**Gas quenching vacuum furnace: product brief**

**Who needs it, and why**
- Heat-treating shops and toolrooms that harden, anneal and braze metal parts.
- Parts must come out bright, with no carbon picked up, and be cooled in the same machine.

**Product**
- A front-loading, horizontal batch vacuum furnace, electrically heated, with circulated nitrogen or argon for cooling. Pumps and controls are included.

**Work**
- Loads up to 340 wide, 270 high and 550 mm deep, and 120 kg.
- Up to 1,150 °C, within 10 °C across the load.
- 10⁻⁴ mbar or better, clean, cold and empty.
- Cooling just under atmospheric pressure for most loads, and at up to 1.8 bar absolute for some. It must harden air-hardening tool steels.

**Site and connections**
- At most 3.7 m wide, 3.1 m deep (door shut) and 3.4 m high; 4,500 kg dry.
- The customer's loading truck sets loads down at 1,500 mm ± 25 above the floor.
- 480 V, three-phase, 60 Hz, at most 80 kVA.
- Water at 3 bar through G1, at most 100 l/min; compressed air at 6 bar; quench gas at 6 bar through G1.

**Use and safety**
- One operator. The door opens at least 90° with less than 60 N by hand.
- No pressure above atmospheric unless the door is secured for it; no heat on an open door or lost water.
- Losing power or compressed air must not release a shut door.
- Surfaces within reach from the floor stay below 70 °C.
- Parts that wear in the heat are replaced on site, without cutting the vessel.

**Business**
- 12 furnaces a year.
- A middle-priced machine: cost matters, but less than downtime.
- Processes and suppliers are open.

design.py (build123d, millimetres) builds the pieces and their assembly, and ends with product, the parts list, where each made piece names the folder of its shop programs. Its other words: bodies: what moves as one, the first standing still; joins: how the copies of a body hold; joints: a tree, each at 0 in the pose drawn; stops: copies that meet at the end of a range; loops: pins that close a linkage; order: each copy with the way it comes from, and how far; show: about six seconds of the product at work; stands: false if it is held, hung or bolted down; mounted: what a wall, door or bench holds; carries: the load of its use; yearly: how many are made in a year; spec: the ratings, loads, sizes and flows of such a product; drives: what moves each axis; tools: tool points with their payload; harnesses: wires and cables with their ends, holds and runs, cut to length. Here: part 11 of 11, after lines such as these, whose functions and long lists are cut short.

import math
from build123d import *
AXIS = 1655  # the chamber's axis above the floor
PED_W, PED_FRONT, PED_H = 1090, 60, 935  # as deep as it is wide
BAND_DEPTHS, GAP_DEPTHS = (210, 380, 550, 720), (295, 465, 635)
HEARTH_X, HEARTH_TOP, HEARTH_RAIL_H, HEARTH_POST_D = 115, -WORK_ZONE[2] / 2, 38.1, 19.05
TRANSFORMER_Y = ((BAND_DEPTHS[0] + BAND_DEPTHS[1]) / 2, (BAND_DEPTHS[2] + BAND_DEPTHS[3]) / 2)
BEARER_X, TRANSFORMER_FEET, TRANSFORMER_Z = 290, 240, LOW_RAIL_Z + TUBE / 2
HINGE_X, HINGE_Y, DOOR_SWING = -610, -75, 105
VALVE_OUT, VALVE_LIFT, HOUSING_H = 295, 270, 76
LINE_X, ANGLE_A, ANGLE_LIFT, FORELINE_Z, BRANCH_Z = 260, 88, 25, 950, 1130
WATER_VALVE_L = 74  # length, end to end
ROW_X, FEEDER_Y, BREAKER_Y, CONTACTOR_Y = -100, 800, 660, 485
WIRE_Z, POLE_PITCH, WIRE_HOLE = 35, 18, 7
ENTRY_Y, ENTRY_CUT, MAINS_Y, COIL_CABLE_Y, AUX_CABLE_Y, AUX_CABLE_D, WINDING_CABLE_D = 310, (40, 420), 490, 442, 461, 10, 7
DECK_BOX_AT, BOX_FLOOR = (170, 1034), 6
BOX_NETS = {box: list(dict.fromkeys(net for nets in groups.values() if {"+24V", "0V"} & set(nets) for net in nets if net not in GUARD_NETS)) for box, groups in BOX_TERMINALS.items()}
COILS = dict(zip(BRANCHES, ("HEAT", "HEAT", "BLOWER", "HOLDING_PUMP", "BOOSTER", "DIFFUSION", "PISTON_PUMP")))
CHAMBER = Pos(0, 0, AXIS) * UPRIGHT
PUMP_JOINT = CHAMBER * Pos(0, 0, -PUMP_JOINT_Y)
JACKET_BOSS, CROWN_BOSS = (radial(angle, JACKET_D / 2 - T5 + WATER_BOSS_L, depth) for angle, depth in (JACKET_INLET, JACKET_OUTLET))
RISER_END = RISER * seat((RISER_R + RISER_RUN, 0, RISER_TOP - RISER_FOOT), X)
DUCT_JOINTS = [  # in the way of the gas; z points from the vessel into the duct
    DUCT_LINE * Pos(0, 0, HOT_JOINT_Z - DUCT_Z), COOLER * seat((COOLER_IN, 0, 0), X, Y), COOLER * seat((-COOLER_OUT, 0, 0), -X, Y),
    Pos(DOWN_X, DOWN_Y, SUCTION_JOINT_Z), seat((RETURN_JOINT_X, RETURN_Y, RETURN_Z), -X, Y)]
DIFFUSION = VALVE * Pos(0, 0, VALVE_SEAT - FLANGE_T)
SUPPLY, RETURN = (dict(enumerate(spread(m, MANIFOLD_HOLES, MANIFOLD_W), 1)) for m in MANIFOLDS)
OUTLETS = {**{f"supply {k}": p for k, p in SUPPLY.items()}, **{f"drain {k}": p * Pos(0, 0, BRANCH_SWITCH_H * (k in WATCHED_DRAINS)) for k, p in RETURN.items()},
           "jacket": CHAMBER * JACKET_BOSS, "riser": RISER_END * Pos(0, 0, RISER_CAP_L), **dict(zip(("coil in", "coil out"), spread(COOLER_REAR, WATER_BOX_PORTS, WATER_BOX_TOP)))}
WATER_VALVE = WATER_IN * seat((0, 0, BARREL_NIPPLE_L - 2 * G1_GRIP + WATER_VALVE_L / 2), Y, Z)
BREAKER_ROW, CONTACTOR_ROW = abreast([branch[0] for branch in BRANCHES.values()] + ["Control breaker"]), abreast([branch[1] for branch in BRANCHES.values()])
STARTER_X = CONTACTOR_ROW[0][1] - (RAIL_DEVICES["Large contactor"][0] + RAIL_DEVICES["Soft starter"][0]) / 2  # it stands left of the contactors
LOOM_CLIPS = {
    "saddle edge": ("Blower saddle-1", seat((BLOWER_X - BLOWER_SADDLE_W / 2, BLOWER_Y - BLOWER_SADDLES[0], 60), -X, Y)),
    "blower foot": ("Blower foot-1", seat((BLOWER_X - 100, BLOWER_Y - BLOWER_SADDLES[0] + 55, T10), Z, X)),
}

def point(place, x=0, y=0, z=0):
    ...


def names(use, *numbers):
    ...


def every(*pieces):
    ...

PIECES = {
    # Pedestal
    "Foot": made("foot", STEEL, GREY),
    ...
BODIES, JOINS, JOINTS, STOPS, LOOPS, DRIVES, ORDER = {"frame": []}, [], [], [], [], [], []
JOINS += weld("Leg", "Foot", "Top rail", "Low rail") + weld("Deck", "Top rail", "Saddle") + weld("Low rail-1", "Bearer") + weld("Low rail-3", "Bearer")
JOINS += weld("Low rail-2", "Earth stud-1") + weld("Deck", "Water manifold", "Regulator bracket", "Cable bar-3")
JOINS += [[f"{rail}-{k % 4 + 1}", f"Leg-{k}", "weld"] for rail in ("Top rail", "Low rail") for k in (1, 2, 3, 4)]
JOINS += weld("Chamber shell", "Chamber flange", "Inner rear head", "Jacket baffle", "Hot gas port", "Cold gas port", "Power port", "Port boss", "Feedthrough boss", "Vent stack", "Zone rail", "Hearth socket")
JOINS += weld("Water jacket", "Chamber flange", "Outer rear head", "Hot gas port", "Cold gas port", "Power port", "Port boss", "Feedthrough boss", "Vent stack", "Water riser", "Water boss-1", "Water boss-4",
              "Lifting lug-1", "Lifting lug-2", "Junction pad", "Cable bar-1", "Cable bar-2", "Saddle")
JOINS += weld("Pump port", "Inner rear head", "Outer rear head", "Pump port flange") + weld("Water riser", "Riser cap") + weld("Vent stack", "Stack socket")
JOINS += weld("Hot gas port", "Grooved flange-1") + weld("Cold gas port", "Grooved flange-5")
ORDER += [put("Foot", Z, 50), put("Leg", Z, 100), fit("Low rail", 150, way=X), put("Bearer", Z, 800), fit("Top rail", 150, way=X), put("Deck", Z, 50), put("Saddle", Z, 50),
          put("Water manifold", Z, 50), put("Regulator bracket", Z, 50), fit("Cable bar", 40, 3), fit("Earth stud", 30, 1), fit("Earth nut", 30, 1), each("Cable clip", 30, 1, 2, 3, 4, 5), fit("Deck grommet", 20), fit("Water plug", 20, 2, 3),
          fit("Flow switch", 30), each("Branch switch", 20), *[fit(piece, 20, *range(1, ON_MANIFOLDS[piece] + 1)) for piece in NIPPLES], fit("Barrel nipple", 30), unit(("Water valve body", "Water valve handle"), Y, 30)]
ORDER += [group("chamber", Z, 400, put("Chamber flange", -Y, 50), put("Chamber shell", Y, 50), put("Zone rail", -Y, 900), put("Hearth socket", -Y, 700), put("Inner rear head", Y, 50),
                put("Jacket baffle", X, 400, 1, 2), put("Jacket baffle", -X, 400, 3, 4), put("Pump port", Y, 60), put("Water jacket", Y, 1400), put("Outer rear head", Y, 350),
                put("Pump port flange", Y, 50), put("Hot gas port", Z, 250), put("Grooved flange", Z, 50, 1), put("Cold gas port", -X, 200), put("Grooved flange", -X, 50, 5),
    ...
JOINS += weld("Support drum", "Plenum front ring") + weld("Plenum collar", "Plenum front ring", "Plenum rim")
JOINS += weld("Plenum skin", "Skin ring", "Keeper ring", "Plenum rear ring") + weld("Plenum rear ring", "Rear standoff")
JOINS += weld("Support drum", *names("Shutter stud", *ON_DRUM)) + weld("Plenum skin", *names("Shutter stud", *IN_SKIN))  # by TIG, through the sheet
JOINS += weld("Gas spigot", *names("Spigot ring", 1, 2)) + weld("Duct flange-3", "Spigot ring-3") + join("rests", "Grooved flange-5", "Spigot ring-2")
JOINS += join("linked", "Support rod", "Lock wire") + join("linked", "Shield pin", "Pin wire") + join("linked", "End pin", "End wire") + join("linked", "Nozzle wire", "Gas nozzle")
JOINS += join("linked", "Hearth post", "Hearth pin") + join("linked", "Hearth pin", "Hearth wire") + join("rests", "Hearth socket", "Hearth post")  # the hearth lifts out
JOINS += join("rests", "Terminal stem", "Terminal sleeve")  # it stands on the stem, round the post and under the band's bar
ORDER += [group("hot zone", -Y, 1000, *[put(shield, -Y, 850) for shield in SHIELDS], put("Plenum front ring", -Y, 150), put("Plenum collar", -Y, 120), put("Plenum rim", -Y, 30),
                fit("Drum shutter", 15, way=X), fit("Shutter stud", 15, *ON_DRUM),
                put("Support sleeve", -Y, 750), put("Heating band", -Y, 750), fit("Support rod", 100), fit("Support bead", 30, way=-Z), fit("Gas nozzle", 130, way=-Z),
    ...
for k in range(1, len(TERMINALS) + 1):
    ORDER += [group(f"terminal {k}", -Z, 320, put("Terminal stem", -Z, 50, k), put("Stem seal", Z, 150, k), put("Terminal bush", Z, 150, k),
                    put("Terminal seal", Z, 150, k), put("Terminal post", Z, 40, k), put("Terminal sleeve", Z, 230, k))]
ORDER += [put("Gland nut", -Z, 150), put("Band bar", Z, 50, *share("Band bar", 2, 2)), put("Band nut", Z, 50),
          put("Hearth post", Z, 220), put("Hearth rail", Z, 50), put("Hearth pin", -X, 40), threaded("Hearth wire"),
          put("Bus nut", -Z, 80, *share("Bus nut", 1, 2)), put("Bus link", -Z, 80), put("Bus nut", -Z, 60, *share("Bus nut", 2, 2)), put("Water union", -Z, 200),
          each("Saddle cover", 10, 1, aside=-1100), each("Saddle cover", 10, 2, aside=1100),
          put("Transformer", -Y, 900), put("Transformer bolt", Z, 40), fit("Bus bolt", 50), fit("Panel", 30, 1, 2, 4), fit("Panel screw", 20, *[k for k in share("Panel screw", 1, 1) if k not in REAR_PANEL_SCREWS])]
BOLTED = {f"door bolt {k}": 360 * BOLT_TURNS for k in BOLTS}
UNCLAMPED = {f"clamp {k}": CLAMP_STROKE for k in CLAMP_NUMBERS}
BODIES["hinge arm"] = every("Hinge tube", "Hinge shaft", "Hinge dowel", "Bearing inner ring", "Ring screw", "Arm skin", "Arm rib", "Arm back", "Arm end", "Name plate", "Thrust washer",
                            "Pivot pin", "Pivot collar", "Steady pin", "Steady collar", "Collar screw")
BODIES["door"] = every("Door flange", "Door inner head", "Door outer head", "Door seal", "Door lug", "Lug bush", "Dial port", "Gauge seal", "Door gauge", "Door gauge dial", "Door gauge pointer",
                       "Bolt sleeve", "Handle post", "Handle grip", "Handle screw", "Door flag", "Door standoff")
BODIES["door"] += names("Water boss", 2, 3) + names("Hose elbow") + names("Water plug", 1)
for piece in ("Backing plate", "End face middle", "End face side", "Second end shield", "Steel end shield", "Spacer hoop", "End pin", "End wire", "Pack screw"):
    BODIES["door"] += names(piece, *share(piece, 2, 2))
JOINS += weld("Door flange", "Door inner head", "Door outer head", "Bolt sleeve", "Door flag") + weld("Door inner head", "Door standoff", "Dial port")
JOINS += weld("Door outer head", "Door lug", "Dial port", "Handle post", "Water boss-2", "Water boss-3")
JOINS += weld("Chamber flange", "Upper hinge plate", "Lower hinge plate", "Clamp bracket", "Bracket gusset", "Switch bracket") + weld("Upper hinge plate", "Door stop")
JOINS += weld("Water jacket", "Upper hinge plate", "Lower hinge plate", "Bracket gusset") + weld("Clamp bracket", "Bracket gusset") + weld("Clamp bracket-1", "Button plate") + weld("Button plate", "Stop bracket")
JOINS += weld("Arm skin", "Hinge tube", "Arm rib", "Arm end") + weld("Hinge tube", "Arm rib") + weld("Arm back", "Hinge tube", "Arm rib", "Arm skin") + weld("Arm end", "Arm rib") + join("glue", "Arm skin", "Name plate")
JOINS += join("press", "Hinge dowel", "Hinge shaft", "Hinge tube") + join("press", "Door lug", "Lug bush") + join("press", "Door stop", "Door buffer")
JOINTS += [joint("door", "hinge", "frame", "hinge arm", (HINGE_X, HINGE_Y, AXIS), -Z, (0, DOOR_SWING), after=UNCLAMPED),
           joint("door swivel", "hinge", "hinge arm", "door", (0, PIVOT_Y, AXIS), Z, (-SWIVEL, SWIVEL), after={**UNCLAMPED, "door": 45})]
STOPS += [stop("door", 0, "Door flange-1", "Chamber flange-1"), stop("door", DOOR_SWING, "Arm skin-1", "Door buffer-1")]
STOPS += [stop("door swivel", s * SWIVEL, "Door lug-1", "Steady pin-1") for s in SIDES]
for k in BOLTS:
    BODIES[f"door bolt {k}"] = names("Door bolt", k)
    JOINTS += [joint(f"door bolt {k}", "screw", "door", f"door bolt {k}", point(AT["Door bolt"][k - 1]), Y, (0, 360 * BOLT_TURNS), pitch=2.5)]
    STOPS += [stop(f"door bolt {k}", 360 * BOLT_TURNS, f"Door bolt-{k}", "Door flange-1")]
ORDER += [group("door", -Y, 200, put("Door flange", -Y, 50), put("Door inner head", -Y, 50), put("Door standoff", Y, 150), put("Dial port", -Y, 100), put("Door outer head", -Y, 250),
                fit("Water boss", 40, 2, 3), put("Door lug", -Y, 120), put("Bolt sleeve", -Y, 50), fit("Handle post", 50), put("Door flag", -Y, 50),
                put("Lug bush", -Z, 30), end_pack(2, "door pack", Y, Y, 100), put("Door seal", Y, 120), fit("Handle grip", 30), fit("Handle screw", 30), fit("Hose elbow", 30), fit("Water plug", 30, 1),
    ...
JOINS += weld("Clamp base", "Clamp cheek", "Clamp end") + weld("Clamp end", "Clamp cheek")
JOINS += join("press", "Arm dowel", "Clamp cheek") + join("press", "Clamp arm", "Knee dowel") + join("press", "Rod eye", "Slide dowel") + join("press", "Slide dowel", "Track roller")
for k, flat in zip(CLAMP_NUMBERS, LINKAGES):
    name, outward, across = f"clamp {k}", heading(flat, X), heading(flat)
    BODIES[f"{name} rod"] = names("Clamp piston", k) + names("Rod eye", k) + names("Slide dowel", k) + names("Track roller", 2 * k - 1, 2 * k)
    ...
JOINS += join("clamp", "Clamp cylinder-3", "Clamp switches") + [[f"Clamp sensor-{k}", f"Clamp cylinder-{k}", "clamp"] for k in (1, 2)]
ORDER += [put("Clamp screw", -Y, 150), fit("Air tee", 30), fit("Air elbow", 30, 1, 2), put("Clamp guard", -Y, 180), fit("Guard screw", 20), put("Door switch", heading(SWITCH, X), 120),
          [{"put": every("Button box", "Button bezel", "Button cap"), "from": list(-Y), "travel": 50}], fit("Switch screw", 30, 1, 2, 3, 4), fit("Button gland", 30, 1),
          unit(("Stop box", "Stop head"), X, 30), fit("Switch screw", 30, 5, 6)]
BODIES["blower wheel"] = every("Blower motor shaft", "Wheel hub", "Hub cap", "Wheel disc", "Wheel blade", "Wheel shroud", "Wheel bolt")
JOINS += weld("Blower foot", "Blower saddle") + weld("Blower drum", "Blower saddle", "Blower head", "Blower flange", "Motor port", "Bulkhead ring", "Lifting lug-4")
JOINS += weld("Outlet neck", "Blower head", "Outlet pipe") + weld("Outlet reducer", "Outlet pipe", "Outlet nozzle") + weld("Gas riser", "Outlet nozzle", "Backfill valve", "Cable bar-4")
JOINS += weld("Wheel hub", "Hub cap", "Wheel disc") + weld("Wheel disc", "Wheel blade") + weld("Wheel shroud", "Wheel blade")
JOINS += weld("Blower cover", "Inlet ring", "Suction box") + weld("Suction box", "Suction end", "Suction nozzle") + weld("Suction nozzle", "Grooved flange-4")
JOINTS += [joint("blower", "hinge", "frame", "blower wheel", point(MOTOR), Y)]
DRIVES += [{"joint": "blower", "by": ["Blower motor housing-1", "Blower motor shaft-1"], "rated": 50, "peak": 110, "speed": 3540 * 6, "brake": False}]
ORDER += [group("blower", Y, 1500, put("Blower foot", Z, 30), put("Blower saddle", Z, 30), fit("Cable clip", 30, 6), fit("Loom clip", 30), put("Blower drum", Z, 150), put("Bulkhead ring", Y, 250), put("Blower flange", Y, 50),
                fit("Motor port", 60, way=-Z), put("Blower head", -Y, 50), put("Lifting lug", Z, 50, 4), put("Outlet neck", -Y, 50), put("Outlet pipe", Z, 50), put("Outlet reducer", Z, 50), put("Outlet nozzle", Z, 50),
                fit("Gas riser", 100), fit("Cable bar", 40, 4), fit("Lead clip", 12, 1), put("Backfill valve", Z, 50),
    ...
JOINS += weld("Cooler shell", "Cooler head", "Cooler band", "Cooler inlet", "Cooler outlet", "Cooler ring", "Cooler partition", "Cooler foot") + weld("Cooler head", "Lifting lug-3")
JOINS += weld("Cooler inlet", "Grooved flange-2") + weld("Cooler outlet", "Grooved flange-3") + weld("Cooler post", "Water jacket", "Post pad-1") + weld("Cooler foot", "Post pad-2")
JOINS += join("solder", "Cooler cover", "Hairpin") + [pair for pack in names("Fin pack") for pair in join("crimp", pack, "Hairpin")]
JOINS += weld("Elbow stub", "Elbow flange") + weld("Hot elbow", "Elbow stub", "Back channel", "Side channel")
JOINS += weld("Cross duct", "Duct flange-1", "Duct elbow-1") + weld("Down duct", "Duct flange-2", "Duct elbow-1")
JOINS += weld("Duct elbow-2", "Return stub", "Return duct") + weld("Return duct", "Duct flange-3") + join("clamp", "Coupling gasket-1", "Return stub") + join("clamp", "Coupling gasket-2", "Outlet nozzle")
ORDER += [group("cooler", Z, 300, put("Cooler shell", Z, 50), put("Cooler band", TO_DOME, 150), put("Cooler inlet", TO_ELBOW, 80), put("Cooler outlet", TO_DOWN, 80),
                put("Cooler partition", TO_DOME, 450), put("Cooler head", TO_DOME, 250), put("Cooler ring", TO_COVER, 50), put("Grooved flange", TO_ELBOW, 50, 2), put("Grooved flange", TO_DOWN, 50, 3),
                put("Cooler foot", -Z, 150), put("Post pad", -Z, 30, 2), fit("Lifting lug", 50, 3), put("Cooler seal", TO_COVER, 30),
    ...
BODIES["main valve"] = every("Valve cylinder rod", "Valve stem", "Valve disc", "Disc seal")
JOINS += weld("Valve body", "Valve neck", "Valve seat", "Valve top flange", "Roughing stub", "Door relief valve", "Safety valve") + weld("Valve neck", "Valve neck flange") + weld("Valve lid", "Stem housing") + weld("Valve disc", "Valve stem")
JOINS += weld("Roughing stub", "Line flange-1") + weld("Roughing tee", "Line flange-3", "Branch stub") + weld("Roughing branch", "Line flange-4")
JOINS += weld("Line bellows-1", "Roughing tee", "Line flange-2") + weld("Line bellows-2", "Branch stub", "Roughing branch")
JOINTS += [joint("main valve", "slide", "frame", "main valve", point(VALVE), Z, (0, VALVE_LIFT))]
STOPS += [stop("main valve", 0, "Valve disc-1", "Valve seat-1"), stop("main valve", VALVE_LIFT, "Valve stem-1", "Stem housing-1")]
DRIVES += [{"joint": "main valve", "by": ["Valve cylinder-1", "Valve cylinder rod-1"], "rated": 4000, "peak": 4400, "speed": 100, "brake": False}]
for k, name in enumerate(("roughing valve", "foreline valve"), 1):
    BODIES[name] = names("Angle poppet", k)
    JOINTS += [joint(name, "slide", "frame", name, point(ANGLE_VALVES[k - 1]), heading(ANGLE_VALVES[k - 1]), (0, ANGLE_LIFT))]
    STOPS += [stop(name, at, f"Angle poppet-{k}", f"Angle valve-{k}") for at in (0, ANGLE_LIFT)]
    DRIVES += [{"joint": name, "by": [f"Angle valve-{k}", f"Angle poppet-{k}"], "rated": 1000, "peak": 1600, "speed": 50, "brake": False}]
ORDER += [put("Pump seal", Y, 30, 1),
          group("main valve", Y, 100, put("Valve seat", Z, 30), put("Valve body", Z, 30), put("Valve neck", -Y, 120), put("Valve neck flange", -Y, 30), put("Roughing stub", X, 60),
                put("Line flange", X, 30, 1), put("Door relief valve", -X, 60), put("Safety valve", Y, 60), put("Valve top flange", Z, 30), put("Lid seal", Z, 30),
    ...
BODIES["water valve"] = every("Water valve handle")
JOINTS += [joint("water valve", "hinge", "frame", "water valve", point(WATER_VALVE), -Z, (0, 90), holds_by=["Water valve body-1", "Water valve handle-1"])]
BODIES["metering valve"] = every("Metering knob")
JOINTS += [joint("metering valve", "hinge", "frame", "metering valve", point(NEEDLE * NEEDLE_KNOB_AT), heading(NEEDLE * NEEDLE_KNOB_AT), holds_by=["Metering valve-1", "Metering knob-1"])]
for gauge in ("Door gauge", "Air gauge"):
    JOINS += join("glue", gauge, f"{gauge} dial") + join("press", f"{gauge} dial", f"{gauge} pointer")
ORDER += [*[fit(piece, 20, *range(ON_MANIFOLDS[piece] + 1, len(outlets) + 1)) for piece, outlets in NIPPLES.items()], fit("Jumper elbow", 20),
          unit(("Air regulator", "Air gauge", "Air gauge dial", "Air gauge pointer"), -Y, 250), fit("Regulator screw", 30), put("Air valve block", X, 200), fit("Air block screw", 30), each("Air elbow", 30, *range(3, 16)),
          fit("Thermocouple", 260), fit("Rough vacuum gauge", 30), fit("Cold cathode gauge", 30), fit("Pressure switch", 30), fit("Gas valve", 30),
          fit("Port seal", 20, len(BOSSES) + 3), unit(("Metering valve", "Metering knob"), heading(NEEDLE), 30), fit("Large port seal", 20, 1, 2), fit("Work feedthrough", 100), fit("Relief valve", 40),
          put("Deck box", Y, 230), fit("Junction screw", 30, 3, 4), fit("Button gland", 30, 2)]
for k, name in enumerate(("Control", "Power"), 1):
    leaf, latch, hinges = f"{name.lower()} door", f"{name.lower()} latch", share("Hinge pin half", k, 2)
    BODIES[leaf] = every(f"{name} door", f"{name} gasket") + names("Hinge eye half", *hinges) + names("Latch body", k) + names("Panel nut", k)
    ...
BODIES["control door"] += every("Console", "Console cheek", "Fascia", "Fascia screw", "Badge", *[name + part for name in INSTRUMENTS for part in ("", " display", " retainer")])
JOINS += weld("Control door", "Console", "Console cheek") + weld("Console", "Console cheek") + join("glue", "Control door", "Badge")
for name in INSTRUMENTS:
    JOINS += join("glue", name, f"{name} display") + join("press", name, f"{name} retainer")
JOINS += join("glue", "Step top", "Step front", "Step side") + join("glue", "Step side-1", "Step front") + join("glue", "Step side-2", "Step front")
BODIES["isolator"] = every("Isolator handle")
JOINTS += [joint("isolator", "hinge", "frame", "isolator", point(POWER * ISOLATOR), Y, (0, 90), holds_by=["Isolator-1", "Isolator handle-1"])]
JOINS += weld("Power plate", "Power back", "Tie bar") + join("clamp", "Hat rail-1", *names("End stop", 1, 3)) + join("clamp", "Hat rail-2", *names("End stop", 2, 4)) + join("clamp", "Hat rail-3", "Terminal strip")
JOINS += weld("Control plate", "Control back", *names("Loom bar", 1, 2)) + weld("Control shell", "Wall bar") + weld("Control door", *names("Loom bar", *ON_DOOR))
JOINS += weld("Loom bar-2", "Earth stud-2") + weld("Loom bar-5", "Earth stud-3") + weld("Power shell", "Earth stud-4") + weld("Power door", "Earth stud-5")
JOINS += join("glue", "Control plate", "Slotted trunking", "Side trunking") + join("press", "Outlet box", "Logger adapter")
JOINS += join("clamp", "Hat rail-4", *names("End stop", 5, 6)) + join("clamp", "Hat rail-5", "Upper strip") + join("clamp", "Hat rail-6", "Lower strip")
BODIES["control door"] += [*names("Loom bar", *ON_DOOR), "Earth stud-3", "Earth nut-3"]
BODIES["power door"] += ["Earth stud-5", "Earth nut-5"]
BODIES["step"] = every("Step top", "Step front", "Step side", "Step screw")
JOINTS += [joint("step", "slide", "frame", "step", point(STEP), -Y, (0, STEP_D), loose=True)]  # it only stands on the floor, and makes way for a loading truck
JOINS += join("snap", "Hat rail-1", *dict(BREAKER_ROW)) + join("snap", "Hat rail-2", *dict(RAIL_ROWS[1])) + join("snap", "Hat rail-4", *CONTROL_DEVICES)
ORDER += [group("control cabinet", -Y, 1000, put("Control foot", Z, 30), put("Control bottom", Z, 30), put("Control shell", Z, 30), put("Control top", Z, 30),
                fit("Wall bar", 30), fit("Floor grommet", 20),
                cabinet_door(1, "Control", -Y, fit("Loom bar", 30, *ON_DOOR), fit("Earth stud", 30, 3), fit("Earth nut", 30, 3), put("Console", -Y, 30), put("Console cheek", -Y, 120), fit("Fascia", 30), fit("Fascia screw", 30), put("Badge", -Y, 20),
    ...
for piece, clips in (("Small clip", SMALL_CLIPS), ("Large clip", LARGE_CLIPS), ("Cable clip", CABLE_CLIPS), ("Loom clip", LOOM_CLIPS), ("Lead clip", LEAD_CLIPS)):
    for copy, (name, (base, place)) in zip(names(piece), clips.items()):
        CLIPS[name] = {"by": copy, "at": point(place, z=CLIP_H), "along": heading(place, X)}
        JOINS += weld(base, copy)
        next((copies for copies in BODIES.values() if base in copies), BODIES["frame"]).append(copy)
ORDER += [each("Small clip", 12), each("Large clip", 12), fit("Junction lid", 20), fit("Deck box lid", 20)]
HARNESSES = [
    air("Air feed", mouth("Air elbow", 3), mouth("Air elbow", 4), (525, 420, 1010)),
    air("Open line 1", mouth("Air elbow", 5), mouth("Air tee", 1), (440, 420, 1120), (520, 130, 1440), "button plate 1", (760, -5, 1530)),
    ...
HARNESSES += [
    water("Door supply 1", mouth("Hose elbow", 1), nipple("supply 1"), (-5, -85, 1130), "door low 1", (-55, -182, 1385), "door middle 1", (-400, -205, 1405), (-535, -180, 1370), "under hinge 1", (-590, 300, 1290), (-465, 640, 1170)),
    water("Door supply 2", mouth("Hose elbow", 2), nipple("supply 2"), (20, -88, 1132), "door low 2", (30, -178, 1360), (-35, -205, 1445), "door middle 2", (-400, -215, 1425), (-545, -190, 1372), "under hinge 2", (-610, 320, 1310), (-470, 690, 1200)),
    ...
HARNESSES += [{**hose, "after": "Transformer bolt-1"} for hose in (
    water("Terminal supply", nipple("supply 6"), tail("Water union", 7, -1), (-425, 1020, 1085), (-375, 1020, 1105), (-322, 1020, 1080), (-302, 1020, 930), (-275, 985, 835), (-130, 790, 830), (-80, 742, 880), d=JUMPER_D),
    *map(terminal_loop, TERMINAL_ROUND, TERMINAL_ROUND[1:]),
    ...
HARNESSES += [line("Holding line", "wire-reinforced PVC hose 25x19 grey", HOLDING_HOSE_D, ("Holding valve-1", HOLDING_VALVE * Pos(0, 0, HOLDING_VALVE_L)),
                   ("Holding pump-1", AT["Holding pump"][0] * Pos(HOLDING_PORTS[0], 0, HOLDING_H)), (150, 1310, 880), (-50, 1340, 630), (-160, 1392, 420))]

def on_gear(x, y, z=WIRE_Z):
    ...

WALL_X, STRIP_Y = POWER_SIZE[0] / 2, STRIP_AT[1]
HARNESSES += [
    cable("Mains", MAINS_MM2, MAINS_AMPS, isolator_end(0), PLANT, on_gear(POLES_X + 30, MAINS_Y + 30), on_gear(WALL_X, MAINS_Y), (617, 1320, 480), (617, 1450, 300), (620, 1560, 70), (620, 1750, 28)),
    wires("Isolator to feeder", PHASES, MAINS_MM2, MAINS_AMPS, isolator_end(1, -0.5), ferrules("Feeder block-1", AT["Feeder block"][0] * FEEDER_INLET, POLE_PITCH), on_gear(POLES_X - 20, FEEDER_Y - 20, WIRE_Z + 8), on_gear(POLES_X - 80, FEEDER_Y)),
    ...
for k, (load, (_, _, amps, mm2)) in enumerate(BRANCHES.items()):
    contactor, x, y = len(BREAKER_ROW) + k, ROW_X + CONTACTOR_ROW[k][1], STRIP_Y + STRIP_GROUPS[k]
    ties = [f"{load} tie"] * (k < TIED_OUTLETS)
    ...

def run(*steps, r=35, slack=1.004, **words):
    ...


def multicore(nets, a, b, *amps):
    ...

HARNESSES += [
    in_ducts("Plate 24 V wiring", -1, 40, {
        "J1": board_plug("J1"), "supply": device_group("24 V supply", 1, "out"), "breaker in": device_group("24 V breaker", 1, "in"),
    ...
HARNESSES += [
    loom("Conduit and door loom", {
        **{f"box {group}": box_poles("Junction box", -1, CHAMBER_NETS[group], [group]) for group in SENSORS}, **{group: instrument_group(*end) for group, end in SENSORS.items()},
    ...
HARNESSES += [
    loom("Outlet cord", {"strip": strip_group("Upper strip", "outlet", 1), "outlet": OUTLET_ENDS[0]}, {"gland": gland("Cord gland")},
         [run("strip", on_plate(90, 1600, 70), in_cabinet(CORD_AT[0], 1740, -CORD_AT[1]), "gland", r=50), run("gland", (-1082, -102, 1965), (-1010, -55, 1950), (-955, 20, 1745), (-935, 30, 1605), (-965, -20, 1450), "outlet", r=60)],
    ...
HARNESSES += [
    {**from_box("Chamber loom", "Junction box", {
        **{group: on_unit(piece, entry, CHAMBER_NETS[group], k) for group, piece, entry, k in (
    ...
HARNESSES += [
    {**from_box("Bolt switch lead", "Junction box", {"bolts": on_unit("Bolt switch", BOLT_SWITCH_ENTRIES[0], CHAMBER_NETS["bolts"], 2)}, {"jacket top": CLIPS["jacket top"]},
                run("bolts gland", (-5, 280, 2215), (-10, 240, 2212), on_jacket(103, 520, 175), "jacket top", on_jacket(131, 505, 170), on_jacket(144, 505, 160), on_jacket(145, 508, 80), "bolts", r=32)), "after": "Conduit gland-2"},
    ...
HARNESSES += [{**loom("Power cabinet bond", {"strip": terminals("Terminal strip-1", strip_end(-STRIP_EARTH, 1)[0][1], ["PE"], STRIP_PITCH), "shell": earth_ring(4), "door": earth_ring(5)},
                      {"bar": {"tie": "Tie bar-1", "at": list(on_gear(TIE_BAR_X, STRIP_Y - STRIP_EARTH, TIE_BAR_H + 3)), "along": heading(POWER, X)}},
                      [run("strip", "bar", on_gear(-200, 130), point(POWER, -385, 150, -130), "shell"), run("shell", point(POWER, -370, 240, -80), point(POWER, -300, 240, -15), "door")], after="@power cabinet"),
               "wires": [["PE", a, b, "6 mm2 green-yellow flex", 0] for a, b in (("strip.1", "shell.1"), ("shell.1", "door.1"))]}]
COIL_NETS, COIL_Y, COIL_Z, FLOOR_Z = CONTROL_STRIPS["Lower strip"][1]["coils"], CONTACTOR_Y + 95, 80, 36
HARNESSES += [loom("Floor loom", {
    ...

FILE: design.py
    [*[run(group, "bar", r=40) for group in ("deck", "coils", "front winding", "rear winding", "supply")],
     run("bar", "sleeve top", r=120, cover="ties"), run("sleeve top", "sleeve end", r=95, cover="sleeve"),
     run("sleeve end", *LOOM_CLIPS, "left fork", "middle fork", r=55, slack=1.001, cover="spiral"), run("middle fork", "right fork", r=200, slack=1.001, cover="spiral"),
     run("left fork", (-420, 1230, FLOOR_Z + 10), (-380, 1040, 110), (-365, 1000, TRANSFORMER_Z + 8), "bearer", r=50, cover="spiral"),
     *[run("bearer", (-345, 820, 300), (-385, y + 50, TRANSFORMER_Z + 370), f"transformer {k}", r=45) for k, y in enumerate(TRANSFORMER_Y, 1)],
     run("middle fork", (-30, 1200, FLOOR_Z), (-30, 1185, PED_H + WIRE_Z), (-30, DECK_BOX_AT[1], PED_H + WIRE_Z), "box gland", "box", r=60),
     run("right fork", on_gear(WALL_X + 60, COIL_CABLE_Y), on_gear(WALL_X - 50, COIL_CABLE_Y), on_gear(240, 500, COIL_Z), "jacket"),
     run("right fork", on_gear(WALL_X + 70, AUX_CABLE_Y), on_gear(WALL_X - 40, AUX_CABLE_Y), on_gear(220, 530, 120), on_gear(150, 760, 125), "secondary", r=45),
     run("jacket", *[f"fork {k}" for k in reversed(range(len(COILS)))], cover="ties", dressed=True),
     *[run(f"fork {k}", on_gear(ROW_X + x, COIL_Y, COIL_Z), f"coil {k}", dressed=True) for k, (_, x) in enumerate(CONTACTOR_ROW)],
     run("fork 0", on_gear(ROW_X + STARTER_X, COIL_Y + 5, COIL_Z), "starter", dressed=True)],
    [multicore(BOX_NETS["Deck box"], "deck", "box", 1), multicore(COIL_NETS, "coils", "jacket", 2), ("3x2.5 cable", AUX_CABLE_D, "secondary", "supply"),
     *[("2x1.5 cable", WINDING_CABLE_D, group, f"transformer {k}") for k, group in enumerate(("front winding", "rear winding"), 1)]], most=(0.5, 2), after="@power cabinet")]

product = {
    "name": "Gas quenching vacuum furnace",
    "yearly": 12,
    "pieces": PIECES,
    "bodies": BODIES,
    "joins": JOINS,
    "joints": JOINTS,
    "stops": STOPS,
    "loops": LOOPS,
    "drives": DRIVES,
    "harnesses": HARNESSES,
    "order": sum(ORDER, []),
    "tools": [{"on": "Hearth rail-1", "at": [-HEARTH_X, GAP_DEPTHS[1], AXIS + HEARTH_TOP], "payload_kg": 136}],
    "carries": [{"on": names("Hearth rail"), "newtons": 1335}, {"on": ["Step top-1"], "newtons": 1200}],
    "stands": False,
    "mounted": every("Foot", "Blower foot", "Control foot", "Power foot", "Piston pump", "Holding pump"),
    "show": [
        {"move": UNCLAMPED, "seconds": 0.7},
        {"move": {"door": DOOR_SWING}, "seconds": 2},
        {"move": {"door": 0}, "seconds": 1.6},
        {"move": dict.fromkeys(UNCLAMPED, 0), "seconds": 0.6},
        {"move": {**BOLTED, "roughing valve": ANGLE_LIFT}, "seconds": 0.5},
        {"move": {"roughing valve": 0, "foreline valve": ANGLE_LIFT, "main valve": VALVE_LIFT}, "seconds": 0.5},
        {"move": {"main valve": 0}, "seconds": 0.4},
        {"move": {"blower": 1440}, "seconds": 0.8, "steady": True},
    ],
    "spec": {
        "grams": 4_000_000,
        "volts": 480,
        "watts": 65_000,
        "hot": dict.fromkeys(names("Heating band"), 1370),
        "loads": [{"in": copy, "bar": 1.3} for copy in ("Chamber shell-1", "Cooler shell-1", "Blower drum-1")] + [{"in": "Water jacket-1", "bar": 3}] + [{"in": copy, "bar": 6} for copy in every("Clamp cylinder", "Valve cylinder")],
        "mates": [["Duct flange-2", "class 150 flange 6"], ["Bulkhead-1", "IEC 160 B5 input"], ["Wheel hub-1", "keyed hub 42"], ["Upper hinge plate-1", "UCF 208 frame"],
                  ["Stem housing-1", "ISO mounting 100"], ["Port boss-4", "G1/2 port"], ["Water manifold-1", "G1 port"], ["Air regulator-1", "G1/4 port"]],
        "flows": [
            {"of": "nitrogen", "bar": 1, "in": point(DUCT_JOINTS[0]), "out": point(DUCT_JOINTS[4])},
            {"of": "air", "bar": 1, "in": point(PUMP_JOINT), "out": point(DIFFUSION), "open": {"main valve": VALVE_LIFT}, "shut": {"main valve": 0}},
            {"of": "water", "bar": 3, "in": point(CHAMBER * JACKET_BOSS), "out": point(RISER_END), "bore": 7},
            {"of": "water", "bar": 3, "in": point(CHAMBER * JACKET_BOSS), "out": point(CHAMBER * CROWN_BOSS), "bore": 7},
            {"of": "water", "bar": 3, "in": point(WATER_VALVE, WATER_VALVE_L / 2), "out": point(SUPPLY[1]), "open": {"water valve": 0}, "shut": {"water valve": 90}},
            {"of": "water", "bar": 3, "in": point(OUTLETS["coil in"]), "out": point(OUTLETS["coil out"]), "bore": 7},
        ],
    },
}
